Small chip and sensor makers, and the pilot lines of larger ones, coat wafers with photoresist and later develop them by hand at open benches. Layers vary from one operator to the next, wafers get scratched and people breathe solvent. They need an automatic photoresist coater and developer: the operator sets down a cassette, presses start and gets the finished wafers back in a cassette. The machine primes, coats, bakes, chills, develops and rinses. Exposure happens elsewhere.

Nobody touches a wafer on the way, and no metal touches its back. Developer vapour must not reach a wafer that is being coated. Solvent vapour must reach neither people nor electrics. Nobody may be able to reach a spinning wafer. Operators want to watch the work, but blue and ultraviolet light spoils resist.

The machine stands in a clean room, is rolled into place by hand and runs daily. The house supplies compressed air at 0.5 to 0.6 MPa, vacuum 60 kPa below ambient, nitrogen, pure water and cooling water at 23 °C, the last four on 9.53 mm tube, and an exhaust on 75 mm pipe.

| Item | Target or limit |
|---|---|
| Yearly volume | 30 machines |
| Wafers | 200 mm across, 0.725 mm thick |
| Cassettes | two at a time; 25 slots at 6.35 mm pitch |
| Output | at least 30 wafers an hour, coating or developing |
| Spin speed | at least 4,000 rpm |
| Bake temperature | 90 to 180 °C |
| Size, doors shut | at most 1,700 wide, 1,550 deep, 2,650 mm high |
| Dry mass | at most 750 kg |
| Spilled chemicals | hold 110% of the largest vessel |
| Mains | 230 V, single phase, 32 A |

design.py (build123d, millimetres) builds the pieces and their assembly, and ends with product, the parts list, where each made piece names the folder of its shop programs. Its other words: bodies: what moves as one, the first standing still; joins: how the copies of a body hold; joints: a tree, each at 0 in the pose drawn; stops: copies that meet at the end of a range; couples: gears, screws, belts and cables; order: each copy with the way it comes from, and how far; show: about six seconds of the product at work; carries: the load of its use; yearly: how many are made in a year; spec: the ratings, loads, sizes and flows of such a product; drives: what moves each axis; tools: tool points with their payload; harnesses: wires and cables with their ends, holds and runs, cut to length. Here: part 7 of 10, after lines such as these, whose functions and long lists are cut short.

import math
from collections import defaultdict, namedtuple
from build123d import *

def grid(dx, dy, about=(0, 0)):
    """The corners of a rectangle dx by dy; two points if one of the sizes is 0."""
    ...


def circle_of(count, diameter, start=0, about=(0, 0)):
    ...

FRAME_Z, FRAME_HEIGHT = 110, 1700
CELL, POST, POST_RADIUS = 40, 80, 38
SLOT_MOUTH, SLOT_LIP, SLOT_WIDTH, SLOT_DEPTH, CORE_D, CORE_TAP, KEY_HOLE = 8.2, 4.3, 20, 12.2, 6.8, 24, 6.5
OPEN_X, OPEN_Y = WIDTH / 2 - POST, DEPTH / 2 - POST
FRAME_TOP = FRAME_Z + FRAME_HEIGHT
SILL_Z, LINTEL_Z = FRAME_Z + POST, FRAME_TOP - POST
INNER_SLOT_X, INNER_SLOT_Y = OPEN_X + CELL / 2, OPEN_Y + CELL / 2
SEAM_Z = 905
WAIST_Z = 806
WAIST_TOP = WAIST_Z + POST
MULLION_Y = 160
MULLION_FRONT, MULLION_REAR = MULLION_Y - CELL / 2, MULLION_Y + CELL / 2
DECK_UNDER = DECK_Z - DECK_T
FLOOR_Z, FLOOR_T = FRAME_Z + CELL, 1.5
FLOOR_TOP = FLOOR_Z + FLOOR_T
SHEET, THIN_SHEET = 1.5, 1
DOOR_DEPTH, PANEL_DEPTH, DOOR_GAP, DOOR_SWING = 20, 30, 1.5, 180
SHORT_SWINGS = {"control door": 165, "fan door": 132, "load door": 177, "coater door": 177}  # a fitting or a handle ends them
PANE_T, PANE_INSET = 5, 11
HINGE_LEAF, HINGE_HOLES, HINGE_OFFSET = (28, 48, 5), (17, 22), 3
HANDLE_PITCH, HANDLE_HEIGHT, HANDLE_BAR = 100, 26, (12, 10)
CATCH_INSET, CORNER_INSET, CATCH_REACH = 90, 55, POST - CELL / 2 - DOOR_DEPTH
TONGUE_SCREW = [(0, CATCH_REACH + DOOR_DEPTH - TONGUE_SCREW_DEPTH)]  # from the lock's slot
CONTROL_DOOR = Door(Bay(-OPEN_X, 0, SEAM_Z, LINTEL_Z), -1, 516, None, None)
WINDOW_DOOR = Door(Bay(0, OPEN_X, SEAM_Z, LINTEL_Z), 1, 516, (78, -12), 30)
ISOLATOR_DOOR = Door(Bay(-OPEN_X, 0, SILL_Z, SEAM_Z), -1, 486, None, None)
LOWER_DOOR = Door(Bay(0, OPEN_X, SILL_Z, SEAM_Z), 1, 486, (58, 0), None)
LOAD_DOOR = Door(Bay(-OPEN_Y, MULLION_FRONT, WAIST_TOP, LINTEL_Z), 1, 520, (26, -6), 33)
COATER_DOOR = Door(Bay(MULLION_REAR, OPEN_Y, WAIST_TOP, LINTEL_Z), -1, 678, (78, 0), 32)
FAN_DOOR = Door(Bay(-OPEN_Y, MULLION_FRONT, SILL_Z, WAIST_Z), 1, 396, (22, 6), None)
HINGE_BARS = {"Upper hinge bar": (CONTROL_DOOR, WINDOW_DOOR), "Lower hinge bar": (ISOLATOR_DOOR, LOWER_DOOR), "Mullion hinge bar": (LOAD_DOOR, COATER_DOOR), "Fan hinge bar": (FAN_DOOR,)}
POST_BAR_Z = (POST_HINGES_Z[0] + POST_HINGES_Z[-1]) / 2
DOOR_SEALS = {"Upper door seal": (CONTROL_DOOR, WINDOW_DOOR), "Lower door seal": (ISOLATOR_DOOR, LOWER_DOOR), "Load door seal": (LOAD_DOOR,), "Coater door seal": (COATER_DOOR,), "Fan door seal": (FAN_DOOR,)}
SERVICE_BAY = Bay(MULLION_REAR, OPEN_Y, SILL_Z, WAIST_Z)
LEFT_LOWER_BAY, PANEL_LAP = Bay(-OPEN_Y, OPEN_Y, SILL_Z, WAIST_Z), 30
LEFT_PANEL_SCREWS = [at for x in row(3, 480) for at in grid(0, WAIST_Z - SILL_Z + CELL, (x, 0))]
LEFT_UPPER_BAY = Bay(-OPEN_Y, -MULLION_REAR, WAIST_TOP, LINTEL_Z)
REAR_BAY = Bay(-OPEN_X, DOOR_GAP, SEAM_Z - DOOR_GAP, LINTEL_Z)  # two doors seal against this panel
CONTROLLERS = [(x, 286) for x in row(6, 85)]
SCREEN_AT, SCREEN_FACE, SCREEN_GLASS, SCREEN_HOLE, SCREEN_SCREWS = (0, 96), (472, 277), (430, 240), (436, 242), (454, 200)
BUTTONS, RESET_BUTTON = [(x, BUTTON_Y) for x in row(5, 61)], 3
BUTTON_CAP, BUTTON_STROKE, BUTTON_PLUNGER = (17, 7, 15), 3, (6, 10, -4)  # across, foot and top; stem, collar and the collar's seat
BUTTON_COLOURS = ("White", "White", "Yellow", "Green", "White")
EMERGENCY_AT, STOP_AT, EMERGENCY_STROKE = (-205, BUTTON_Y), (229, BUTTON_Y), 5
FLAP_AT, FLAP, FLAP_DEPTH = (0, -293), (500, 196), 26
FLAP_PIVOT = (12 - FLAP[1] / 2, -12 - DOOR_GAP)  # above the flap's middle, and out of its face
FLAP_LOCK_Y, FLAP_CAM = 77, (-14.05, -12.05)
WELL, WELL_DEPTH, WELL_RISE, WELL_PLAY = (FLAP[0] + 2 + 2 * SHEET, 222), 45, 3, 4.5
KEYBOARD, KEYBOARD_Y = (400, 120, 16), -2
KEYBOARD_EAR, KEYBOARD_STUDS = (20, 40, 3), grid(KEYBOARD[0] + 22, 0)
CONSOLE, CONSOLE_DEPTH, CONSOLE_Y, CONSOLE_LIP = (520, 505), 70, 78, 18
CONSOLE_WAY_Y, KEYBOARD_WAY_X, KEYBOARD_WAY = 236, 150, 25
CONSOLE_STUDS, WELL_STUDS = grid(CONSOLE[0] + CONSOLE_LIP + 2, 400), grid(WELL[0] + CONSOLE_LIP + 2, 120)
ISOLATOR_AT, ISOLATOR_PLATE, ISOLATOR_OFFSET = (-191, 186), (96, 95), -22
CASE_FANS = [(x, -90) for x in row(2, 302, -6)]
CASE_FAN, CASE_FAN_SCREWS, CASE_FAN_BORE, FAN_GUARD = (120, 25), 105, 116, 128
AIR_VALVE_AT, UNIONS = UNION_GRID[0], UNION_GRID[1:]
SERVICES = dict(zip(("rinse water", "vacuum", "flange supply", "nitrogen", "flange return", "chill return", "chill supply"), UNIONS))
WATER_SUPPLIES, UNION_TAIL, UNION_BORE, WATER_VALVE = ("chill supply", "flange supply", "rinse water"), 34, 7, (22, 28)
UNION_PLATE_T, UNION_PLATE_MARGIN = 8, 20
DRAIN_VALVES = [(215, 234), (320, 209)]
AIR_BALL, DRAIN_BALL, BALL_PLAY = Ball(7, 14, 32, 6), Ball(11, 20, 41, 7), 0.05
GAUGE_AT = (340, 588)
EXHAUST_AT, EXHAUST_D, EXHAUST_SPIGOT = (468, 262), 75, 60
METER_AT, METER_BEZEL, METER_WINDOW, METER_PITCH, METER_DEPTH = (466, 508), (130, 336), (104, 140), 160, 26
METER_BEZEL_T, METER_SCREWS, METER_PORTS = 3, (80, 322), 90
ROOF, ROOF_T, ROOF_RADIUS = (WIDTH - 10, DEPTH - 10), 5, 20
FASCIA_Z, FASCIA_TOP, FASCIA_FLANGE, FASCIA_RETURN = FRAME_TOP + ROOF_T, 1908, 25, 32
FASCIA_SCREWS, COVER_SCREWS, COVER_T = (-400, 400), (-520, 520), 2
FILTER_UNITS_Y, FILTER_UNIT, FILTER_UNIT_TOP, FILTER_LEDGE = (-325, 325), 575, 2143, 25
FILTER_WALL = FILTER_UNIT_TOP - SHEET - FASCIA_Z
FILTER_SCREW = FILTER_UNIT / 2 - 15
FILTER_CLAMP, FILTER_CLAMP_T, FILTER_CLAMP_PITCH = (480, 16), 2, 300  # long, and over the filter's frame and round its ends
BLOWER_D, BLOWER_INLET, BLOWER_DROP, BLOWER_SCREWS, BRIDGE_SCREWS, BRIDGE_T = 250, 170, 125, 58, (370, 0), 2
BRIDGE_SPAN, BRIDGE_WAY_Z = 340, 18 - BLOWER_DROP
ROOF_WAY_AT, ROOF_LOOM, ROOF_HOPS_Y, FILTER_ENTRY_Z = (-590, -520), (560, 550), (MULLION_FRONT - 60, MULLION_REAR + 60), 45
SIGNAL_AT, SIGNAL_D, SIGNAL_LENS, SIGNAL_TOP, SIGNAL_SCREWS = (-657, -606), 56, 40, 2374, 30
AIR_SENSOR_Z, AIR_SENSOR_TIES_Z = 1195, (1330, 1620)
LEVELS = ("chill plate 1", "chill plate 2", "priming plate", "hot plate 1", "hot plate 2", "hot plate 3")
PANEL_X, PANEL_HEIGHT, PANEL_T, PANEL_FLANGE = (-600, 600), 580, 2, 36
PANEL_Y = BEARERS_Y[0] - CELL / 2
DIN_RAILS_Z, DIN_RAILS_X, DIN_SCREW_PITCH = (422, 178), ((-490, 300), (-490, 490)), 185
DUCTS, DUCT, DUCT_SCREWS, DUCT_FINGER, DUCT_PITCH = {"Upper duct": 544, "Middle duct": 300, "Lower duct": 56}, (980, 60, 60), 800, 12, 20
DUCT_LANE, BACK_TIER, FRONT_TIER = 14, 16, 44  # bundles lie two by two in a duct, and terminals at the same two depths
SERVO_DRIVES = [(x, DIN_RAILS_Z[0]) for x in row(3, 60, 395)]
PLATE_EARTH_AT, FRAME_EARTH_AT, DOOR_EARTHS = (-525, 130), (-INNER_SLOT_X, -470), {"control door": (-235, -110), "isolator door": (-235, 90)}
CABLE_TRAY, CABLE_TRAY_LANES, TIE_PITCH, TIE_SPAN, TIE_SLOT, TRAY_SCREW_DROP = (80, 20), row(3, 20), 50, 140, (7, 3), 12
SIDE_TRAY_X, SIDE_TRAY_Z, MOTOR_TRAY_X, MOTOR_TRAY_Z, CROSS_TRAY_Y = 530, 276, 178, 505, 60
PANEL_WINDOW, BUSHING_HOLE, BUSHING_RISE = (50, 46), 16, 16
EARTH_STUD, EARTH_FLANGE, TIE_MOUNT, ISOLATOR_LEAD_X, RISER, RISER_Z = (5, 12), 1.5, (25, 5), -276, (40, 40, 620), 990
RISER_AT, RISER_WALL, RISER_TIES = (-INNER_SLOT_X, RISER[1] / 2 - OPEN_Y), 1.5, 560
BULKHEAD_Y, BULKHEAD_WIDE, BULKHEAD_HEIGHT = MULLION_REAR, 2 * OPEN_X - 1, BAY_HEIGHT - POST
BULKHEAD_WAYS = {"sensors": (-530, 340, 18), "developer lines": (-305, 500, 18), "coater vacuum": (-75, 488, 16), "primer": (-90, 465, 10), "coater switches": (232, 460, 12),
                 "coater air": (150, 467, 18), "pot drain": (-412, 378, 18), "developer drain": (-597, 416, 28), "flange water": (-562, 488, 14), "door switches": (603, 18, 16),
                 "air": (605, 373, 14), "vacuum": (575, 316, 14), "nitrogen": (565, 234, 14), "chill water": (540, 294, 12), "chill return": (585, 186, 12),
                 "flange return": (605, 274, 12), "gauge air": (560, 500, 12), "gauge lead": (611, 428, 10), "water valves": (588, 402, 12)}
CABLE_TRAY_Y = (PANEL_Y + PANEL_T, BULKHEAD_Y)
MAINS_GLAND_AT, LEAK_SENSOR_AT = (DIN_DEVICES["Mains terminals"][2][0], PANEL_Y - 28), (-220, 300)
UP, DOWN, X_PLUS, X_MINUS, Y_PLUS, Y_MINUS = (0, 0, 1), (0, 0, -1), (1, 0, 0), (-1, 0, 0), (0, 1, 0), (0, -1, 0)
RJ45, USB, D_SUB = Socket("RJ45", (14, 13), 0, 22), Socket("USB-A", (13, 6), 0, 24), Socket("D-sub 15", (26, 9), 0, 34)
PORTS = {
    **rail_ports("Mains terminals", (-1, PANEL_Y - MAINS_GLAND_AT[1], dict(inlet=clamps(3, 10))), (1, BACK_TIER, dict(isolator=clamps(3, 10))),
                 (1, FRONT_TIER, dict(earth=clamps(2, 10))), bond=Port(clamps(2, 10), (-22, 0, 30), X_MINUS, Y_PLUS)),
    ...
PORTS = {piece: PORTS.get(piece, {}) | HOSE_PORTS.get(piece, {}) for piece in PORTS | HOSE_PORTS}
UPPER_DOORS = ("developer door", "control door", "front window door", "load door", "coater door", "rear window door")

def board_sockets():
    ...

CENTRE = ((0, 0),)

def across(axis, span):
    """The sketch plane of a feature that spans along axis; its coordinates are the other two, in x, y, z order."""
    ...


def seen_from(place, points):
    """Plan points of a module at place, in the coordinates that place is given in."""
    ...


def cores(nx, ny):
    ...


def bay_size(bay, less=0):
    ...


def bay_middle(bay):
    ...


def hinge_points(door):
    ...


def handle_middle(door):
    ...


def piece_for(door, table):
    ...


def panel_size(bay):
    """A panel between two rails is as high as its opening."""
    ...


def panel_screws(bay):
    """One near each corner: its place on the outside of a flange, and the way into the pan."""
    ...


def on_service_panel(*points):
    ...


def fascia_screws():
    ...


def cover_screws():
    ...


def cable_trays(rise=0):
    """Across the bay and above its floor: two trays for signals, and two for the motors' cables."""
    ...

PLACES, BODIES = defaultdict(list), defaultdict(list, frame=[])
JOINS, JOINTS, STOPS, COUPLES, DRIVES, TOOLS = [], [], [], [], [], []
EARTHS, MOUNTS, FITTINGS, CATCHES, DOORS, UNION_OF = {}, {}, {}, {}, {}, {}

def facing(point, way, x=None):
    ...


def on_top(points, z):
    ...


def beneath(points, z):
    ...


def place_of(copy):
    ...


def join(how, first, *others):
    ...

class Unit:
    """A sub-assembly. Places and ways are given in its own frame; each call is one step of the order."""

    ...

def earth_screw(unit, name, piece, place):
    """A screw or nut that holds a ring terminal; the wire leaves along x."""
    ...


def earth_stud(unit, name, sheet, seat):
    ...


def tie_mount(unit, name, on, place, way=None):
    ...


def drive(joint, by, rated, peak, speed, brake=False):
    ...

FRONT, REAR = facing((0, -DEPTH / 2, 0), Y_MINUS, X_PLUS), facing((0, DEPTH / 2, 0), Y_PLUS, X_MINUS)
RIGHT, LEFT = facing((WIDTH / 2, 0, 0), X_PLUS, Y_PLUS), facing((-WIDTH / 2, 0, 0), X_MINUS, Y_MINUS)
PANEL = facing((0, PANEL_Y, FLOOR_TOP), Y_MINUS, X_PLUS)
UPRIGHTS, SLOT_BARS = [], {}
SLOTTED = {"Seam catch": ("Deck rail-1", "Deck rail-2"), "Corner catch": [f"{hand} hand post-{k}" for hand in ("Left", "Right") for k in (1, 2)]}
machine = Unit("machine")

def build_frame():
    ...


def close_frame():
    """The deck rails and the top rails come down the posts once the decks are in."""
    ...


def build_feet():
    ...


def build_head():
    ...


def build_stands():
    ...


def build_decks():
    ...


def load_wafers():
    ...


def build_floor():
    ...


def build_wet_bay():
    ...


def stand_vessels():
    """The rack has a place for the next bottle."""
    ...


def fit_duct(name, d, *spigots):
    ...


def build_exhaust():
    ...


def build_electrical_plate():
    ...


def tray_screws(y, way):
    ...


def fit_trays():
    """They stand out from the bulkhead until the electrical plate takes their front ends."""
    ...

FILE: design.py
def build_cable_ways():
    front, rear = CABLE_TRAY_Y
    for place, drop in zip(tray_screws(front + PANEL_T, Y_PLUS), (30, 30, 160, 160)):
        machine.screws("Button screw M4x6", [place], then=[(0, 0, -drop)])
    machine.put("Cross tray", Pos(0, CROSS_TRAY_Y, FLOOR_TOP + SIDE_TRAY_Z) * Rot(0, 0, 90), DOWN, travel=40)
    machine.screws("Tapping screw 4.2x9.5", [facing((s * (SIDE_TRAY_X - CABLE_TRAY[0] / 2 - PANEL_T), CROSS_TRAY_Y, FLOOR_TOP + SIDE_TRAY_Z - TRAY_SCREW_DROP), (-s, 0, 0)) for s in (-1, 1)], then=[(0, 0, -30)])
    for piece, (x, z) in zip(("Servo cable bushing", "Stepper cable bushing"), cable_trays(BUSHING_RISE)[2:]):
        join("snap", "Bulkhead-1", machine.put(piece, facing((x, rear + PANEL_T, FLOOR_TOP + z), Y_PLUS), Y_PLUS, travel=60))
    seat = Pos(*FRAME_EARTH_AT, SILL_Z)
    machine.hammer_nuts(5, [seat])
    earth_screw(machine, "frame", "Button screw M5x10", seat)
    post = "Right hand post-1"
    join("glue", post, machine.put("Riser duct", Pos(*RISER_AT, RISER_Z), X_MINUS))  # acrylic foam tape
    for name, z in (("control post", 1010), ("isolator post", 330)):
        tie_mount(machine, name, post, facing((-OPEN_X, -OPEN_Y - CELL, z), X_PLUS, UP))
    for k, z in enumerate(AIR_SENSOR_TIES_Z, 1):
        tie_mount(machine, f"sensor post {k}", "Right hand post-2", facing((OPEN_X + CELL, OPEN_Y, z), Y_MINUS, UP))
    tie_mount(machine, "gauge stud", "Partition stud-1", facing((OPEN_X, MULLION_Y, GAUGE_AT[1] - 8), X_MINUS, Y_MINUS), Y_MINUS)
    tie_mount(machine, "fan post", "Partition stud-1", facing((INNER_SLOT_X, MULLION_FRONT, 620), Y_MINUS, UP))
    for k, (at, along) in enumerate((((-330, -150), Y_PLUS), ((-460, -240), X_PLUS)), 1):
        tie_mount(machine, f"left deck {k}", "Left deck-1", facing((*at, DECK_UNDER), DOWN, along))


# ---------------------------------------------------------------- roof
def build_filter_unit(name, y):
    at = Pos(0, y, FASCIA_Z)
    box, lid = Unit(f"{name} housing", at), Unit(f"{name} lid", at * Pos(0, 0, FILTER_WALL))
    walls = [box.put("Filter unit wall"), box.put("Filter entry wall", Rot(0, 0, 180), path=[(-100, 100, 0)])]
    join("weld", *walls)  # TIG, ground flush
    join("snap", walls[-1], box.put("Blower grommet", facing((-FILTER_UNIT / 2, 0, FILTER_ENTRY_Z), X_MINUS), X_MINUS, travel=20))
    machine.take(box)
    machine.put("Air filter", at)
    for s in (1, -1):
        machine.put("Filter clamp", at * Rot(0, 0, 90 - 90 * s), path=[(0, 0, 100), (0, -100 * s, 0), (0, 0, FILTER_WALL)])
        machine.screws("Cap screw M5x8", [at * p for p in on_top(grid(FILTER_CLAMP_PITCH, 0, (0, s * FILTER_SCREW)), SHEET + FILTER_CLAMP_T)], then=[(0, 0, 100), (0, -100 * s, 0)])
    join("snap", lid.put("Blower bridge"), lid.put("Bridge grommet", facing((-BRIDGE_SPAN / 2, 0, BRIDGE_WAY_Z), X_MINUS), X_MINUS, travel=20))
    blower = lid.pair("Blower motor", "Blower wheel", Pos(0, 0, -BLOWER_DROP), bodies=("frame", name))
    lid.screws("Button screw M4x8", beneath(circle_of(3, BLOWER_SCREWS), -BLOWER_DROP - BRIDGE_T))
    lid.put("Filter unit lid")
    lid.screws("Tapping screw 4.2x9.5", on_top(grid(*BRIDGE_SCREWS), SHEET))
    machine.take(lid)
    machine.screws("Tapping screw 4.2x9.5", [lid.at * p for p in on_top(circle_of(4, 2 * FILTER_SCREW), SHEET)])
    lid.joint(name, "hinge", (0, 0, 40 - BLOWER_DROP), UP)
    drive(name, blower, 0.5, 0.8, 9000)


def build_roof():
    machine.put("Roof plate", Pos(0, 0, FRAME_TOP))
    for piece, turn, reach in (("Front fascia", 0, ROOF[1] / 2), ("Side fascia", 90, ROOF[0] / 2)):
        machine.put_all(piece, [Rot(0, 0, turn + half) * Pos(0, -reach, FASCIA_Z) for half in (0, 180)])
    machine.screws("Cap screw M5x16", on_top(fascia_screws(), FASCIA_Z + SHEET))
    for name, y in zip(("front blower", "rear blower"), FILTER_UNITS_Y):
        build_filter_unit(name, y)
    cover = Unit("roof cover", Pos(0, 0, FASCIA_TOP))
    cover.put("Roof cover")
    lenses = [cover.copy(f"{colour} signal lens", Pos(*SIGNAL_AT, SIGNAL_TOP - FASCIA_TOP - (k + 1) * SIGNAL_LENS)) for k, colour in enumerate(("Red", "Amber", "Green"))]
    cover.step([cover.copy("Signal pole", Pos(*SIGNAL_AT, COVER_T)), *lenses])
    for u, v in circle_of(2, SIGNAL_SCREWS, 135):
        cover.screws("Tapping screw 4.2x9.5", [Pos(*SIGNAL_AT) * Pos(u, v, COVER_T + 4)], then=[(0, 0, 80), (3 * u, 3 * v, 0)])
    machine.take(cover)
    machine.screws("Tapping screw 4.2x9.5", on_top(cover_screws(), FASCIA_TOP + COVER_T))


# ---------------------------------------------------------------- panels and doors
def fit_ball_valve(panel, name, piece, ball, at, stem):
    point = on_service_panel(at)[0]
    body, lever = panel.pair(piece, f"{piece} lever", Pos(*point), bodies=(None, name))
    panel.joint(name, "hinge", (*point, ball.z), stem, (0, 90), holds_by=[lever, body])


def dress_service_panel(panel):
    meters = on_service_panel(METER_AT)[0]
    panel.put("Meter bezel", Pos(*meters))
    panel.put("Meter recess", Pos(*meters, -SHEET) * Rot(0, 0, 90), DOWN)
    panel.screws("Button screw M3x6", beneath(grid(*METER_SCREWS, meters), -2 * SHEET))
    panel.put_all("Flow meter", on_top(grid(0, METER_PITCH, meters), -METER_DEPTH))
    panel.screws("Ring nut M12", beneath([p for at in grid(0, METER_PITCH, meters) for p in grid(0, METER_PORTS, at)], -METER_DEPTH - SHEET))
    panel.put("Union plate", Pos(0, 0, -SHEET), DOWN)
    for name, at in SERVICES.items():
        UNION_OF[name] = panel.put("Check union" if name.endswith("return") else "Bulkhead union", Pos(*on_service_panel(at)[0]))
    fit_ball_valve(panel, "air valve", "Air valve", AIR_BALL, AIR_VALVE_AT, X_MINUS)
    for name, at in zip(("developer drain valve", "solvent drain valve"), DRAIN_VALVES):
        fit_ball_valve(panel, name, "Drain valve", DRAIN_BALL, at, Y_PLUS)
    panel.put("Pressure gauge", Pos(*on_service_panel(GAUGE_AT)[0]))
    panel.screws("Ring nut M20", beneath(on_service_panel(AIR_VALVE_AT), -SHEET - UNION_PLATE_T) + beneath(on_service_panel(*DRAIN_VALVES, GAUGE_AT), -SHEET))
    for name in WATER_SUPPLIES:
        valve = panel.put("Water valve", Pos(*on_service_panel(SERVICES[name])[0], -UNION_TAIL), DOWN)
        join("crimp", UNION_OF[name], valve)  # the nut swages the ferrule
        UNION_OF[name] = valve
    exhaust = on_service_panel(EXHAUST_AT)
    panel.pair("Exhaust port", "Exhaust cap", Pos(*exhaust[0]))
    panel.screws("Ring nut M75", beneath(exhaust, -SHEET))


def in_opening(face, bay, turned_round):
    """A door or panel that is turned round in its own plane serves the mirrored opening."""
    u, z = bay_middle(bay)
    return face * Pos(-u, z) * Rot(0, 0, 180) if turned_round else face * Pos(u, z)


def fit_panel(piece, face, bay, dress=None, turned_round=False):
    panel = Unit(piece.lower(), in_opening(face, bay, turned_round) * Pos(*[(size - room) / 2 for size, room in zip(panel_size(bay), bay_size(bay))]))
    panel.put(piece)
    if dress:
        dress(panel)
    seats = [panel.at * facing(at, way, UP) for at, way in panel_screws(bay)]
    tabs = [seats.pop()] if bay is REAR_BAY else []
    for tab in tabs:
        on_rail = tab * Pos(0, 0, WAIST_TOP - SEAM_Z)
        machine.hammer_nuts(5, [seats[-1], on_rail])
        machine.put("Panel spacer", on_rail, panel.way(UP))
    machine.take(panel, panel.way(UP))
    for seat in seats:
        machine.screws("Button screw M5x12", [seat * Pos(0, 0, SHEET)], then=[machine.way((0, 0, 10), seat), panel.way((0, 0, -70))])
    machine.screws("Cap screw M5x30", [tab * Pos(0, 0, SHEET) for tab in tabs], then=[(0, 0, CELL), (200, 0, 0), (0, 300, 0)])


def fit_left_lower_panel():
    at = in_opening(LEFT, LEFT_LOWER_BAY, False)
    seats = [at * facing((x, y, 0), UP, Y_PLUS) for x, y in LEFT_PANEL_SCREWS]
    machine.put("Left lower panel", at, X_MINUS)
    machine.screws("Button screw M5x12", [seat * Pos(0, 0, PANEL_T) for seat in seats])


def fit_air_sensor():
    at = facing((INNER_SLOT_X, OPEN_Y, AIR_SENSOR_Z), Y_MINUS, X_PLUS)
    machine.hammer_nuts(5, [at])
    machine.put("Air sensor", at, path=[(0, -10, 0), (200, 0, 0)])
    machine.screws("Cap screw M5x16", [at * Pos(0, 0, 6)])


def wire_door(door, sheet, ties):
    """The earth stud of a door that carries live parts, and the mounts that its bundle is tied to."""
    if at := DOOR_EARTHS.get(door.name):
        earth_stud(door, door.name, sheet, facing((*at, -SHEET), DOWN, Y_PLUS))
    for k, (point, along) in enumerate(ties, 1):
        tie_mount(door, f"{door.name} {k}", sheet, facing((*point, -SHEET), DOWN, along))


def grommeted_hood(door, piece, place, wall_y):
    """The keyboard's cable passes its end wall at wall_y."""
    unit, out = Unit(piece.lower(), door.at * place, door.body), (0, math.copysign(1, wall_y), 0)
    join("snap", unit.put(piece), unit.put("Keyboard grommet", facing((KEYBOARD_WAY_X, wall_y, -WELL_DEPTH / 2), out), out, travel=20))
    return unit


def fit_flap(door, sheet):
    flap, lock = Unit("keyboard flap", door.at * Pos(*FLAP_AT), "keyboard flap"), Pos(0, FLAP_LOCK_Y)
    pivots = [facing((s * FLAP[0] / 2, *FLAP_PIVOT), (s, 0, 0)) for s in (-1, 1)]
    tray, keyboard = flap.put("Keyboard flap"), Pos(0, KEYBOARD_Y, -SHEET) * Rot(0, 180, 0)
    join("weld", tray, *flap.put_all("Weld stud", [keyboard * p for p in on_top(KEYBOARD_STUDS, 0)], DOWN))  # capacitor discharge
    join("press", tray, *flap.screws("Clinch nut M5", [p * Pos(0, 0, -SHEET) * Rot(180, 0, 0) for p in pivots]))
    washers = flap.screws("Friction washer", pivots)
    barrel, plug = flap.pair("Flap lock barrel", "Flap lock plug", lock, bodies=(None, "flap lock"))
    flap.screws("Ring nut M12", [lock * p for p in beneath(CENTRE, -SHEET)])
    flap.put("Flap lock cam", lock, DOWN, "flap lock")
    flap.screws("Button screw M3x6", [lock * p for p in beneath(CENTRE, FLAP_CAM[0])], "flap lock")
    flap.put("Keyboard", keyboard, DOWN)
    flap.screws("Nut M4", [keyboard * p for p in on_top(KEYBOARD_STUDS, KEYBOARD_EAR[2])])
    door.take(flap, DOWN)
    door.take(grommeted_hood(door, "Keyboard well", Pos(FLAP_AT[0], FLAP_AT[1] + WELL_RISE, -SHEET), WELL[1] / 2), path=[(0, WELL_PLAY, 0), (0, 0, -100)])
    door.screws("Button screw M5x10", [Pos(*FLAP_AT) * p * Pos(0, 0, 1 + SHEET) for p in pivots], flap.body)
    flap.joint(flap.body, "hinge", (0, *FLAP_PIVOT), X_PLUS, (0, 90), on=door.body, after={"flap lock": 90}, holds_by=[washers[0], "Keyboard well-1"])
    flap.joint("flap lock", "hinge", (0, FLAP_LOCK_Y, 0), UP, (0, 90), holds_by=[plug, barrel])
    STOPS.append({"joint": flap.body, "at": 90, "between": [tray, sheet]})

def dress_control_door(door, sheet):
    studs = seen_from(Pos(0, CONSOLE_Y), CONSOLE_STUDS) + seen_from(Pos(FLAP_AT[0], FLAP_AT[1] + WELL_RISE), WELL_STUDS)
    join("weld", sheet, *door.put_all("Weld stud", beneath(studs, -SHEET), DOWN))  # capacitor discharge
    wire_door(door, sheet, [((-292, 150), Y_PLUS)])
    join("snap", sheet, *door.put_all("Temperature controller", on_top(CONTROLLERS, 0)))
    join("glue", *door.pair("Touch screen", "Screen glass", Pos(*SCREEN_AT)))
    door.screws("Button screw M4x6", beneath(grid(*SCREEN_SCREWS, SCREEN_AT), -SHEET))
    for k, (at, colour) in enumerate(zip(BUTTONS, BUTTON_COLOURS), 1):
        name = "reset button" if k == RESET_BUTTON else f"push button {k}"
        button = door.pair("Button body", f"{colour} button cap", Pos(*at), bodies=(None, name))
        door.joint(name, "slide", (*at, BUTTON_CAP[1]), DOWN, (0, BUTTON_STROKE), stops=[button] * 2)
    door.screws("Ring nut M16", beneath(BUTTONS, -SHEET))
    door.put("Emergency guard", Pos(*EMERGENCY_AT))
    for name, at in (("emergency stop", (*EMERGENCY_AT, 2)), ("stop button", (*STOP_AT, 0))):
        switch = door.pair("Stop switch", "Stop mushroom", Pos(*at), bodies=(None, name))
        door.joint(name, "slide", at, DOWN, (0, EMERGENCY_STROKE), stops=[switch] * 2, holds_by=switch)
    door.screws("Ring nut M22", beneath([EMERGENCY_AT, STOP_AT], -SHEET))
    fit_flap(door, sheet)
    door.take(grommeted_hood(door, "Console cover", Pos(0, CONSOLE_Y, -SHEET), -CONSOLE[1] / 2), DOWN)
    door.screws("Nut M4", beneath(studs[:4], -SHEET - THIN_SHEET) + beneath(studs[4:], -2 * SHEET))


def dress_isolator_door(door, sheet):
    at = Pos(*ISOLATOR_AT)
    wire_door(door, sheet, [((ISOLATOR_LEAD_X, 70), Y_PLUS)])
    plate, _, knob = door.step([door.copy("Isolator plate", at), door.copy("Isolator legend", at), door.copy("Isolator knob", at, "isolator")])
    door.put("Isolator switch", at * Pos(0, 0, -SHEET), DOWN)
    door.joint("isolator", "hinge", at.position, UP, (0, 90), holds_by=[knob, plate])


def dress_fan_door(door, sheet):
    wire_door(door, sheet, [((60, -195), X_PLUS), ((320, -130), Y_PLUS)])
    for k, at in enumerate(CASE_FANS):
        name = f"cabinet fan {k + 1}"
        fan = door.pair("Cabinet fan frame", "Cabinet fan rotor", Pos(*at, -SHEET), DOWN, (None, name))
        door.put("Fan guard", Pos(*at))
        door.screws("Countersunk screw M4x12", on_top(grid(CASE_FAN_SCREWS, CASE_FAN_SCREWS, at), 5))
        door.joint(name, "hinge", (*at, -CASE_FAN[1] / 2), UP)
        drive(name, fan, 0.01, 0.02, 15600)


def fit_plain_catch(piece, seat):
    out, axis = machine.way(Y_PLUS, seat), machine.way(UP, seat)
    catch = machine.put(piece, seat, turn={"at": machine.point(seat.position), "axis": axis, "angle": 90}, path=[Vector(axis) * 15, Vector(out) * 150])
    join("clamp", min(SLOTTED[piece], key=lambda copy: math.dist(tuple(place_of(copy).position)[:2], tuple(seat.position)[:2])), catch)


def fit_catch(name, face, spec, turned_round):
    """The switch holds one free corner of the door. A side door has a plain catch on the post for the other; at front and rear the seam catch serves."""
    upper, hand = spec.bay.top == LINTEL_Z, -1 if turned_round else 1
    level, inward = (LINTEL_Z, Y_MINUS) if upper else (SILL_Z, Y_PLUS)
    edge = spec.bay.left if spec.side > 0 else spec.bay.right
    seat = face * facing((hand * (edge + spec.side * CATCH_INSET), level, CELL / 2 - POST), inward, UP)
    if face is RIGHT or face is LEFT:
        fit_plain_catch("Corner catch", face * facing((hand * edge, WAIST_TOP + CORNER_INSET if upper else WAIST_Z - CATCH_INSET, CELL / 2 - POST), (hand * spec.side, 0, 0), UP) * Rot(0, 0, -90))
    if face is not FRONT and (face is not REAR or upper):  # two doors that meet share a nut bar
        machine.hammer_nuts(5, [seat])
    CATCHES[name] = machine.put("Guard lock" if upper else "Door catch", seat * Rot(0, 0, -90), path=[machine.way((0, 0, 5), seat), machine.way((0, 0, 150), face)])
    machine.screws("Cap screw M5x16", [seat * Pos(0, 0, 6)], then=[machine.way((0, 0, 15), seat)])


def hang_door(name, face, spec, turned_round, piece, pane=None, dress=None):
    door = Unit(name, in_opening(face, spec.bay, turned_round), name)
    sheet = DOORS[name] = door.put(piece)
    if pane:
        join("glue", sheet, door.put(pane, Pos(0, 0, -SHEET), DOWN))  # bonding tape
    if dress:
        dress(door, sheet)
    catch = door.at.inverse() * place_of(CATCHES[name])
    if name in UPPER_DOORS:
        door.put("Lock tongue", catch, DOWN)
        door.screws("Countersunk screw M4x8", [catch * p for p in beneath(TONGUE_SCREW, DOOR_GAP)])
    else:
        join("glue", sheet, door.put("Door magnet", catch, DOWN))  # structural acrylic, so that it can't be taken off to defeat the switch
    join("glue", sheet, door.put(piece_for(spec, DOOR_SEALS), in_place="wound"))  # self-adhesive
    if spec.handle:
        door.put("Door handle", Pos(*handle_middle(spec), -SHEET if pane and spec.handle[0] > spec.margin else 0))
        door.screws("Button screw M4x12", beneath(grid(0, HANDLE_PITCH, handle_middle(spec)), -SHEET - (PANE_T if pane else 0)))
    hinges = [facing((x, y, 0), UP, (-spec.side, 0, 0)) for x, y in hinge_points(spec)]
    for hinge in hinges:
        door.pair("Hinge frame leaf", "Hinge door leaf", hinge, bodies=("frame", None))
    bar, axis = piece_for(spec, HINGE_BARS), facing((hinge_points(spec)[0][0], 0, 0), UP, (-spec.side, 0, 0))
    if spec is CONTROL_DOOR:  # the console stiffens it, and its bundle is tied between the hinges
        door.put_all("Twin nut", [hinge * Pos(HINGE_HOLES[0], 0, -SHEET) for hinge in hinges], DOWN)
    else:
        door.put(bar, axis * Pos(HINGE_HOLES[0], 0, -SHEET), DOWN)
    door.screws("Countersunk screw M5x12", [hinge * p for hinge in hinges for p in on_top(grid(0, HINGE_HOLES[1], (HINGE_HOLES[0], 0)), HINGE_LEAF[2])])

    in_slot = door.at * axis * Pos(-HINGE_HOLES[0], 0, -SLOT_LIP)
    if face is FRONT or face is REAR:
        bar, in_slot = "Post hinge bar", Pos(in_slot.position.X, 0, POST_BAR_Z) * face * Pos(0, 0, -SLOT_LIP)
    SLOT_BARS[tuple(machine.point(in_slot.position))] = bar, in_slot  # two doors on one post or mullion share a bar
    machine.take(door, door.way(UP))
    machine.screws("Countersunk screw M5x16", [door.at * hinge * p for hinge in hinges for p in on_top(grid(0, HINGE_HOLES[1], (-HINGE_HOLES[0], 0)), HINGE_LEAF[2])])
    door.joint(name, "hinge", (axis.position.X, 0, HINGE_LEAF[2]), (0, spec.side, 0), (0, SHORT_SWINGS.get(name, DOOR_SWING)), on="frame", stops=[(sheet, CATCHES[name])])


def slide_in_hinge_bars():
    """They go down the slots of the posts and mullions, lowest first, before these are fitted."""
    for (x, y, z), (bar, place) in sorted(SLOT_BARS.items()):
        upright = min(UPRIGHTS, key=lambda unit: (round(math.dist((x, y), tuple(unit.at.position)[:2])), abs(unit.at.position.Z - z)))
        upright.put(bar, upright.at.inverse() * place, travel=FRAME_TOP)


build_frame()
build_feet()
build_floor()
build_wet_bay()
build_decks()
build_exhaust()
stand_vessels()
fit_trays()
build_electrical_plate()
close_frame()
build_cable_ways()
build_stands()
build_head()
fit_air_sensor()
build_roof()
fit_panel("Service panel", RIGHT, SERVICE_BAY, dress_service_panel)
fit_duct("main", EXHAUST_D, "Exhaust header-1", "Exhaust port-1")
fit_left_lower_panel()
fit_panel("Left upper panel", LEFT, LEFT_UPPER_BAY)
load_wafers()
for seam in (FRONT, REAR):
    fit_plain_catch("Seam catch", seam * facing((0, WAIST_TOP, CELL / 2 - POST), Y_PLUS, X_MINUS))
fit_panel("Rear panel", REAR, REAR_BAY, turned_round=True)
DOORWAYS = [
    ("fan door", RIGHT, FAN_DOOR, False, "Fan door", None, dress_fan_door),
    ("control door", FRONT, CONTROL_DOOR, False, "Control door", None, dress_control_door),
    ("isolator door", FRONT, ISOLATOR_DOOR, False, "Isolator door", None, dress_isolator_door),
    ("front lower door", FRONT, LOWER_DOOR, False, "Lower door"),
    ("waste door", REAR, LOWER_DOOR, False, "Lower door"),
    ("resist door", REAR, LOWER_DOOR, True, "Lower door"),
    ("front window door", FRONT, WINDOW_DOOR, False, "Window door", "Window pane"),
    ("load door", RIGHT, LOAD_DOOR, False, "Load door", "Load pane"),
    ("coater door", RIGHT, COATER_DOOR, False, "Coater door", "Coater pane"),
    ("rear window door", REAR, WINDOW_DOOR, True, "Window door", "Window pane"),
    ("developer door", LEFT, LOAD_DOOR, True, "Load door", "Load pane"),
]
for doorway in DOORWAYS:
    fit_catch(*doorway[:4])
for doorway in DOORWAYS:
    hang_door(*doorway)
slide_in_hinge_bars()


# ================================================================ wiring
Cable = namedtuple("Cable", "kind d")
SERVO_CABLE, STEPPER_CABLE = Cable("8x0.5 screened robot cable", 7.4), Cable("8x0.25 screened robot cable", 5.8)  # each carries its encoder's pairs
HEAD_CABLE, MAPPER_CABLE = Cable("8x0.14 screened robot cable", 5), Cable("3x0.14 robot cable", 2.8)
LIFT_CABLE = Cable("10x0.5 screened robot cable", 8.2)  # and the brake's pair
PROBE_CABLE, BUS_CABLE = Cable("3x0.14 PTFE cable", 2.6), Cable("Cat6", 4)
SWITCH_CABLE, BLOWER_CABLE = Cable("3x0.14 PTFE cable", 2.8), Cable("3x0.75 cable", 5.7)
CONTROL_CABLE_D = {2: 3.8, 3: 4, 4: 4.3, 5: 4.7, 6: 5, 10: 6.4, 15: 7.4}  # by cores of 0.25 mm2
WIRE_D = {0.25: 1.4, 0.34: 1.5, 0.5: 1.7, 0.75: 2.3, 1.5: 3, 2.5: 3.7, 4: 4.2, 6: 4.8, 10: 6}
CORE_COLOURS = ("brown", "blue", "black", "white", "grey", "pink", "violet", "red", "green", "yellow", "orange")
SUPPLY, MAINS_AMPS = ["+24V", "0V"], 23.3
CORE_AMPS = {"5V": 0.1, "GND": 0.1, "DATA+": 0.02, "DATA-": 0.02, "BRAKE+": 0.3, "BRAKE-": 0.3, "UNLOCK": 0.13, "RETURN": 0.13}
LOOMS, TIE_SEATS, DUCT_WAYS = [], defaultdict(list), defaultdict(list)
Slack = namedtuple("Slack", "length words", defaults=({},))  # a free loop between the holds before and after it


def spot(place, *point):
    return (place * Pos(*point)).position


def aim(place, way):
    return spot(place, *way) - place.position


def listed(vector, digits=2):
    return [round(v, digits) + 0 for v in vector]


def on_panel(x, height, depth):
    return spot(PANEL, x, height, depth)


def in_duct(duct, lane, tier, x):
    return on_panel(x, DUCTS[f"{duct} duct"] + lane * DUCT_LANE, tier)


class Node:
    """An end, a hold or a breakout. One that lies on a face is lifted off it by the radius of its bundle."""

    def __init__(self, name, at, along=None, face=None, **words):
        self.name, self.at, self.along, self.face, self.words = name, Vector(at), along and Vector(along), face and Vector(face), words
        self.is_end, self.onward, self.nets, self.passing = "out" in words, None, [], {}

    def middle(self):
        sizes = [cable.d for cable in self.passing.values()]
        across = sum(sizes) if len(sizes) < 3 else 1.2 * math.hypot(*sizes)
        return self.at + self.face * (across / 2 + 0.2) if self.face else self.at

    def pin(self, net, shared=False):
        if net in self.nets and (shared or "board" in self.words):
            return str(self.nets.index(net) + 1)
        self.nets.append(net)
        return str(len(self.nets))


def end(copy, name=None, **words):
    ports, place = PORTS[copy.rpartition("-")[0]], place_of(copy)
    name = name or next(iter(ports))
    if (copy, name) in FITTINGS:
        return end(FITTINGS[copy, name], **words)
    socket, at, out, along = ports[name]
    mouth = spot(place, *at) + aim(place, out) * socket.proud
    node = Node(f"{copy} {name}", mouth + aim(place, out) * socket.plug, on=copy, by=socket.by, out=listed(aim(place, out), 4), row=listed(aim(place, along), 4))
    node.words |= {"at": listed(mouth)} | ({"pitch": socket.pitch} if socket.pitch else {"keyed": "numbered sleeves"} if socket.plug else {})
    node.words |= words | ({"fitted_in_place": True} if socket.plug and socket not in (RJ45, USB) and not socket.pitch else {})  # cables are threaded bare
    return node


def board_end(name):
    ref, at, nets = board_sockets()[name]
    node = Node(f"{ref} {name}", spot(place_of("Interlock board-1"), *at, 12), board="Interlock board-1", ref=ref, out=list(Y_MINUS), keyed="numbered sleeves", fitted_in_place=True, after=ON_BENCH)
    node.nets = list(nets)
    return node


def earth_end(name):
    place = place_of(EARTHS[name])
    size = EARTHS[name].split(" M")[1][0]
    node = Node(f"{name} earth", spot(place, 11, 0, 0.5), on=EARTHS[name], by=f"ring M{size}", out=listed(aim(place, X_PLUS), 4), row=listed(aim(place, UP), 4))
    node.words |= {"at": listed(place.position), "after": EARTHS[name]}
    return node


def inline_pair(name, looms, copy, socket, at, out, along, **words):
    """A plug and its mate, on two looms; the second's wires leave along out. Place and ways are given on the copy."""
    place = place_of(copy)
    pair = [Node(name, spot(place, *at) + aim(place, out) * side * socket.plug, by=socket.by, out=listed(aim(place, out) * side, 4), row=listed(aim(place, along), 4),
                 mates=f"{other}.{name}", keyed="numbered sleeves", fitted_in_place=True, **words) for side, other in zip((-1, 1), looms[::-1])]
    for node in pair:
        node.words["at"] = listed(spot(place, *at))
    return pair


def ahead(node, distance):
    return node.at + Vector(node.words["out"]) * distance


def off_board(node):
    """From a socket of the board out to the ducts' front tier."""
    return node, Vector(node.at.X, PANEL_Y - FRONT_TIER, node.at.Z)


def tie(copy, at, along, face, slots=True, **words):
    if slots:
        piece, seat = copy.rpartition("-")[0], Plane(place_of(copy).inverse() * facing(at, face, along))
        if all((other.origin - seat.origin).length > 1 for other in TIE_SEATS[piece]):
            TIE_SEATS[piece].append(seat)
    return Node("tie", at, along, face, tie=copy, **words)


def spaced(first, last):
    """Places of ties along a run."""
    count = math.ceil(abs(last - first) / TIE_SPAN)
    return [round(first + (last - first) * k / count) for k in range(count + 1)]


def mount_tie(name):
    place = place_of(MOUNTS[name])
    return tie(MOUNTS[name], spot(place, 0, 0, TIE_MOUNT[1]), aim(place, X_PLUS), aim(place, UP), slots=False)


def tray_ties(copy, lane, *rows):
    """Rows are counted from the tray's middle."""
    place = place_of(copy)
    return [tie(copy, spot(place, CABLE_TRAY_LANES[lane + 1], k * TIE_PITCH, 0), aim(place, Y_PLUS), UP, slots=False) for k in rows]


def position(item):
    return item.middle() if isinstance(item, Node) else item


def is_springy(cable):
    """Such a cable keeps no bend that it is given by hand: it is cut to length and held."""
    return cable.d > 6 or "robot" in cable.kind or "hose" in cable.kind


def rounded_length(points, radius):
    steps = [b - a for a, b in zip(points, points[1:])]
    length = sum(step.length for step in steps)
    for before, after in zip(steps, steps[1:]):
        if (half := math.radians(before.get_angle(after)) / 2) > 0.01:
            length -= 2 * min(radius * math.tan(half), before.length / 2, after.length / 2) * (1 - half / math.tan(half))
    return round(length, 1 if len(steps) == 1 else None)


def duct_round(point):
    if math.dist(tuple(point)[:2], RISER_AT) < RISER[0] / 2 and 0 < point.Z - RISER_Z < RISER[2]:
        return "Riser duct-1"
    x, height, depth = spot(PANEL.inverse(), *point)
    return next((f"{piece}-1" for piece, middle in DUCTS.items() if abs(x) < DUCT[0] / 2 and abs(height - middle) < DUCT[1] / 2 and 0 < depth < DUCT[2]), None)


class Loom:
    """A harness: a trunk from one end to another, and branches that run into it with bends of the given radius."""

    def __init__(self, name, *trunk, radius=20, **words):
        self.name, self.radius, self.words, self.legs, self.wires, self.cables = name, radius, words, [], [], []
        self.lay(trunk)
        LOOMS.append(self)

    def lay(self, way):
        self.legs.append([item if isinstance(item, (Node, Slack)) else Vector(item) for item in way])

    def branch(self, *way, onto=None, back=False, radius=None):
        """Joins the trunk, or the branch that starts at onto, going its way or back along it. Gives the branch's end."""
        leg, last = next(leg for leg in self.legs if onto in (None, leg[0])), Vector(position(way[-1]))
        radius, sense = radius or self.radius, -1 if back else 1
        spans = [(k, position(a), position(b) - position(a)) for k, (a, b) in enumerate(zip(leg, leg[1:])) if Slack not in (type(a), type(b))]
        feet = [(k, step.normalized(), a + step * min(max((last - a).dot(step) / step.length**2, 0), 1)) for k, a, step in spans]
        k, along, corner = min(feet, key=lambda foot: (foot[2] - last).length)
        if len(way) > 1 and 1 < (gap := (corner - last).length) < 2 * radius:
            corner += along * sense * math.sqrt(4 * radius**2 - gap**2)
        reach = corner + along * sense * 1.3 * radius
        while isinstance(neighbour := leg[k + (not back)], Node) and (position(neighbour) - reach).dot(along) * sense < -radius / 4:
            k, reach = k + sense, max(reach, position(neighbour) + along * sense * radius, key=(along * sense).dot)
        if isinstance(neighbour, Node) and not neighbour.is_end and (position(neighbour) - reach).dot(along) * sense < radius / 2:
            node = neighbour
        else:
            ties = [item for item in leg[k:k + 2] if isinstance(item, Node) and item.face]
            face = ties[0].face if len(ties) == 2 or ties and abs(along.dot(ties[0].along)) > 0.999 else None
            node = Node("breakout", reach - face * (reach - ties[0].at).dot(face) if face else reach, along, face)
            leg.insert(k + 1, node)
        self.lay([*way, corner, node])
        return way[0]

    def carry(self, number, a, b, cable):
        """Notes a wire or cable at each node on its way."""
        ways = [[a], [b]]
        for way in ways:
            while way[-1].onward:
                way.append(way[-1].onward)
        for node in {*ways[0]} ^ {*ways[1]} | {next(node for node in ways[0] if node in ways[1])}:
            node.passing[number] = cable

    def wire(self, nets, size, amps, *ends, kind=""):
        """Single wires from each end to the next."""
        self.wires += [(net, a, a.pin(net, True), b, b.pin(net, True), size, kind, amps) for a, b in zip(ends, ends[1:]) for net in nets]

    def link(self, nets, size, amps, *ends):
        """Likewise, but each wire has a clamp or pin to itself; a unit that passes a net on has two."""
        self.wires += [(net, a, a.pin(net), b, b.pin(net), size, "", amps) for a, b in zip(ends, ends[1:]) for net in nets]

    def cable(self, a, b, nets=(), amps=0.1, kind=None):
        kind = kind or Cable(f"{len(nets)}x0.25 cable", CONTROL_CABLE_D[len(nets)])
        cores = [[net, a.pin(net), b.pin(net), "green-yellow" if net == "PE" else CORE_COLOURS[k % len(CORE_COLOURS)], 0 if net == "PE" else CORE_AMPS.get(net.rpartition("_")[2], amps)] for k, net in enumerate(nets)]
        self.cables.append((a, b, {"kind": kind.kind, "d": kind.d, "from": a.name, "to": b.name, **({"cores": cores} if cores else {"amps": amps} if amps else {})}))

    def hose(self, a, b, kind, count=1):
        for _ in range(count):
            self.cable(a, b, amps=0, kind=kind)

    def run(self, items):
        slack = next((item for item in items if isinstance(item, Slack)), None)
        points = [position(item) for item in items if item is not slack]
        if items[-1].face and len(points) > 2 and abs((points[-2] - items[-1].at).dot(items[-1].face)) < 1:
            points[-2] += points[-1] - items[-1].at
        inside = []
        for a, b in zip(points, points[1:]):
            count = math.ceil((b - a).length / 5)
            inside += [duct_round(a + (b - a) * (k / count)) for k in range(count)]
            for piece, side in ((piece, side) for piece in DUCTS for side in (-1, 1)):
                wall = FLOOR_TOP + DUCTS[piece] + side * (DUCT[1] / 2 - 1)
                if (a.Z - wall) * (b.Z - wall) < 0 and duct_round(through := a + (b - a) * ((wall - a.Z) / (b.Z - a.Z))):
                    DUCT_WAYS[piece, side].append(through.X)
        duct = max(set(inside), key=inside.count)
        duct = duct if inside.count(duct) > max(0.65 * len(inside), 20) else None
        if not (slack or duct) and any(is_springy(cable) for number, cable in items[0].passing.items() if number in items[-1].passing):
            hoses = sum("hose" in cable.kind for number, cable in items[0].passing.items() if number in items[-1].passing)
            slack = Slack(rounded_length(points, self.radius), {"cover": "ties"} if hoses > 3 else {})
        return {"via": [items[0].name, *([slack.length] if slack else []), *map(listed, points[1:-1]), items[-1].name],
                **(slack.words if slack else {"in": duct} if duct else {"dressed": True})}

    def harness(self):
        for leg in self.legs:
            nodes = [item for item in leg if isinstance(item, Node)]
            for node, onward in zip(nodes, nodes[1:]):
                node.onward = onward
        lines = [(a, b, Cable("wire", WIRE_D[size])) for _, a, _, b, _, size, _, _ in self.wires] + [(a, b, Cable(words["kind"], words["d"])) for a, b, words in self.cables]
        for number, line in enumerate(lines):
            self.carry(number, *line)
        nodes = list(dict.fromkeys(item for leg in self.legs for item in leg if isinstance(item, Node)))
        holds = [node for node in nodes if not node.is_end]
        for k, node in enumerate(holds, 1):
            node.name = f"{node.name} {k}"
        marks = [[k for k, item in enumerate(leg) if isinstance(item, Node)] for leg in self.legs]
        return {"name": self.name, **self.words,
                "ends": {node.name: node.words for node in nodes if node.is_end},
                "holds": {node.name: {**node.words, "at": listed(node.middle()), "along": listed(node.along, 4)} for node in holds},
                "runs": [self.run(leg[i:j + 1]) for leg, at in zip(self.legs, marks) for i, j in zip(at, at[1:])],
                "wires": [[net, f"{a.name}.{i}", f"{b.name}.{j}", f"{size} mm2 {kind} {wire_colour(net)}".replace("  ", " "), 0 if net == "PE" else amps] for net, a, i, b, j, size, kind, amps in self.wires],
                "cables": [cable for _, _, cable in self.cables]}


def wire_colour(net):
    return {"PE": "green-yellow", "L": "brown", "N": "blue", "+24V": "red", "+48V": "orange", "0V": "black"}.get(net.split("_")[0], "white")


LEFT_TRAY, RIGHT_TRAY, LEFT_MOTOR_TRAY, RIGHT_MOTOR_TRAY = (f"Cable tray-{k}" for k in (4, 3, 2, 1))
SPIRAL, ON_BENCH = {"cover": "spiral"}, "@interlock module"  # the plate is wired before it goes in
TOWER_OPEN = f"@{LEVELS[-1]}"


def tag(name):
    return name.upper().replace(" ", "_")


def switch_nets(name):
    return ["+24V", f"{tag(name)}_IN", f"{tag(name)}_OUT"]


def probe_nets(level):
    return [f"{tag(level)}_{lead}" for lead in ("A", "B", "SENSE")]


def plate_tie(x, height):
    return tie("Electrical plate-1", on_panel(x, height, 0), UP, Y_MINUS)


def through_bulkhead(name, dry=40, wet=40):
    """From the dry side to the wet."""
    x, height, _ = BULKHEAD_WAYS[name]
    return [(x, y, FLOOR_TOP + height) for y in (BULKHEAD_Y - dry, BULKHEAD_Y + wet)]


def sealed_in_bulkhead(name, dry=40, wet=40):
    """A bead of sealant holds the hose in the middle of its hole."""
    before, behind = through_bulkhead(name, dry, wet)
    return before, Node("sealant", (before[0], BULKHEAD_Y + PANEL_T / 2, before[2]), Y_PLUS, by="glue", on="Bulkhead-1"), behind


def wire_mains():
    x, y = MAINS_GLAND_AT
    house, inlet = Node("house supply", (x, y, FRAME_Z - 15), by="open", out=list(UP)), end("Mains terminals-1", "inlet")
    house.words["at"] = listed(house.at)
    Loom("mains inlet", house, Node("gland", (x, y, FLOOR_Z - 18), UP, by="Mains gland-1"), inlet).cable(house, inlet, ["L_HOUSE", "N_HOUSE", "PE"], MAINS_AMPS, Cable("3x6 cable", 11.8))

    line, terminals, door = end("Isolator switch-1", "line"), end("Mains terminals-1", "isolator"), place_of(DOORS["isolator door"])
    x, lane = terminals.at.X, ("Middle", 1, BACK_TIER)
    loom = Loom("isolator", line, ahead(line, 22), spot(door, ISOLATOR_LEAD_X, 248, -27.5), spot(door, ISOLATOR_LEAD_X, 180, -14), mount_tie("isolator door 1"), Slack(350, SPIRAL), (-585, -610, 470), mount_tie("isolator post"),
                (-608, -610, 260), (-560, -530, 260), (-560, -530, in_duct(*lane, 0).Z), in_duct(*lane, -545), in_duct(*lane, x), terminals, radius=14, after="@isolator door")
    load = loom.branch(node := end("Isolator switch-1", "load"), ahead(node, 22))
    stud = loom.branch(node := earth_end("isolator door"), ahead(node, 65) + aim(door, DOWN) * 12)
    breaker = loom.branch(end("Main breaker-1", "line"), in_duct(*lane, x - 1), back=True)
    loom.wire(["L_HOUSE", "N_HOUSE"], 6, MAINS_AMPS, terminals, line, kind="flex")
    loom.wire(["L_ISOLATED", "N_ISOLATED"], 6, MAINS_AMPS, load, breaker, kind="flex")
    loom.wire(["PE"], 6, 0, terminals, stud, kind="flex")

    frame, bond = earth_end("frame"), end("Mains terminals-1", "bond")
    loom = Loom("earth bonds", frame, ahead(frame, 30) + Vector(0, 0, 4), (-580, bond.at.Y, bond.at.Z), bond, radius=14, after=EARTHS["frame"])
    plate = loom.branch(node := earth_end("plate"), ahead(node, 14) + Vector(0, -4, 0), on_panel(PLATE_EARTH_AT[0], DIN_RAILS_Z[1], 30))
    loom.link(["PE"], 6, 0, frame, bond, plate)

    frame, tabs = earth_end("vessels"), [end(f"{piece}-{k + 1}", "earth") for piece in ("Waste tank", "Canister") for k in range(len(PLACES[piece]))]
    y, z = OPEN_Y + 15, tabs[0].at.Z
    loom = Loom("vessel bonds", tabs[-1], (tabs[-1].at.X, y, z), (-570, y, z), (frame.at.X, 552, z), (frame.at.X, 552, frame.at.Z + 3), frame, radius=14, after="Drip pan-1")
    for tab in tabs[:-1]:
        loom.branch(tab)
    loom.wire(["PE"], 2.5, 0, frame, *tabs, kind="flex")


def along_duct(name, lane, first, last, radius=14):
    return Loom(name, first, in_duct(*lane, first.at.X), in_duct(*lane, last.at.X), last, radius=radius, after=ON_BENCH)


def wire_power():
    """230 V on the plate. No clamp takes two wires, and each unit's earth comes from a terminal of its own."""
    upper, middle = ("Upper", -1, FRONT_TIER), ("Middle", 1, FRONT_TIER)
    main, comb = end("Main breaker-1", "load"), end("Busbar-1")
    along_duct("busbar feed", upper, main, comb).link(["L", "N"], 10, MAINS_AMPS, main, comb)

    in_series = [end(f"Contactor-{k}", "upper") for k in (1, 2)]
    loom = along_duct("contactor link", upper, *in_series)
    loom.link(["L_DRIVES_LINK", "N_DRIVES_LINK"], 1.5, 6, *in_series)
    loom.link(["L_HEAT_LINK", "N_HEAT_LINK"], 2.5, 14, *in_series)

    earth, feed = end("Mains terminals-1", "earth"), end("Load terminals-1", "feed")
    loom = along_duct("power", middle, earth, feed)
    loads = [loom.branch(end(f"Branch breaker-{k}", "load"), back=k == 4) for k in range(1, 5)]
    before, behind = (loom.branch(end(f"Contactor-{k}", "lower"), back=k == 1) for k in (1, 2))
    relay, supply = loom.branch(end("Heater relay-1", "line"), back=True), loom.branch(end("Power supply-1", "mains"))
    loom.link(["L_DRIVES", "N_DRIVES"], 1.5, 6, loads[0], before)
    loom.link(["L_HEAT", "N_HEAT"], 4, 14, loads[1], before)
    loom.link(["L_BLOWERS", "N_BLOWERS"], 1.5, 1, loads[2], feed)
    loom.link(["L_SUPPLY", "N_SUPPLY"], 1.5, 2.3, loads[3], supply)
    loom.link(["L_DRIVES_ON", "N_DRIVES_ON"], 1.5, 6, behind, feed)
    loom.link(["L_HEAT_ON"], 2.5, 14, behind, relay)
    loom.link(["N_HEAT_ON"], 2.5, 14, behind, feed)
    loom.link(["PE"], 2.5, 0, supply, earth, feed)

    terminals, drives = end("Load terminals-1", "drives"), [end("Fork supply-1", "mains")] + [end(f"Servo drive-{k + 1}", "mains") for k in range(len(SERVO_DRIVES))]
    loom = along_duct("drive mains", upper, drives[-1], terminals)
    for node in drives:
        if node is not drives[-1]:
            loom.branch(node)
        loom.link(["L_DRIVES_ON", "N_DRIVES_ON", "PE"], 1.5, 2.5, terminals, node)
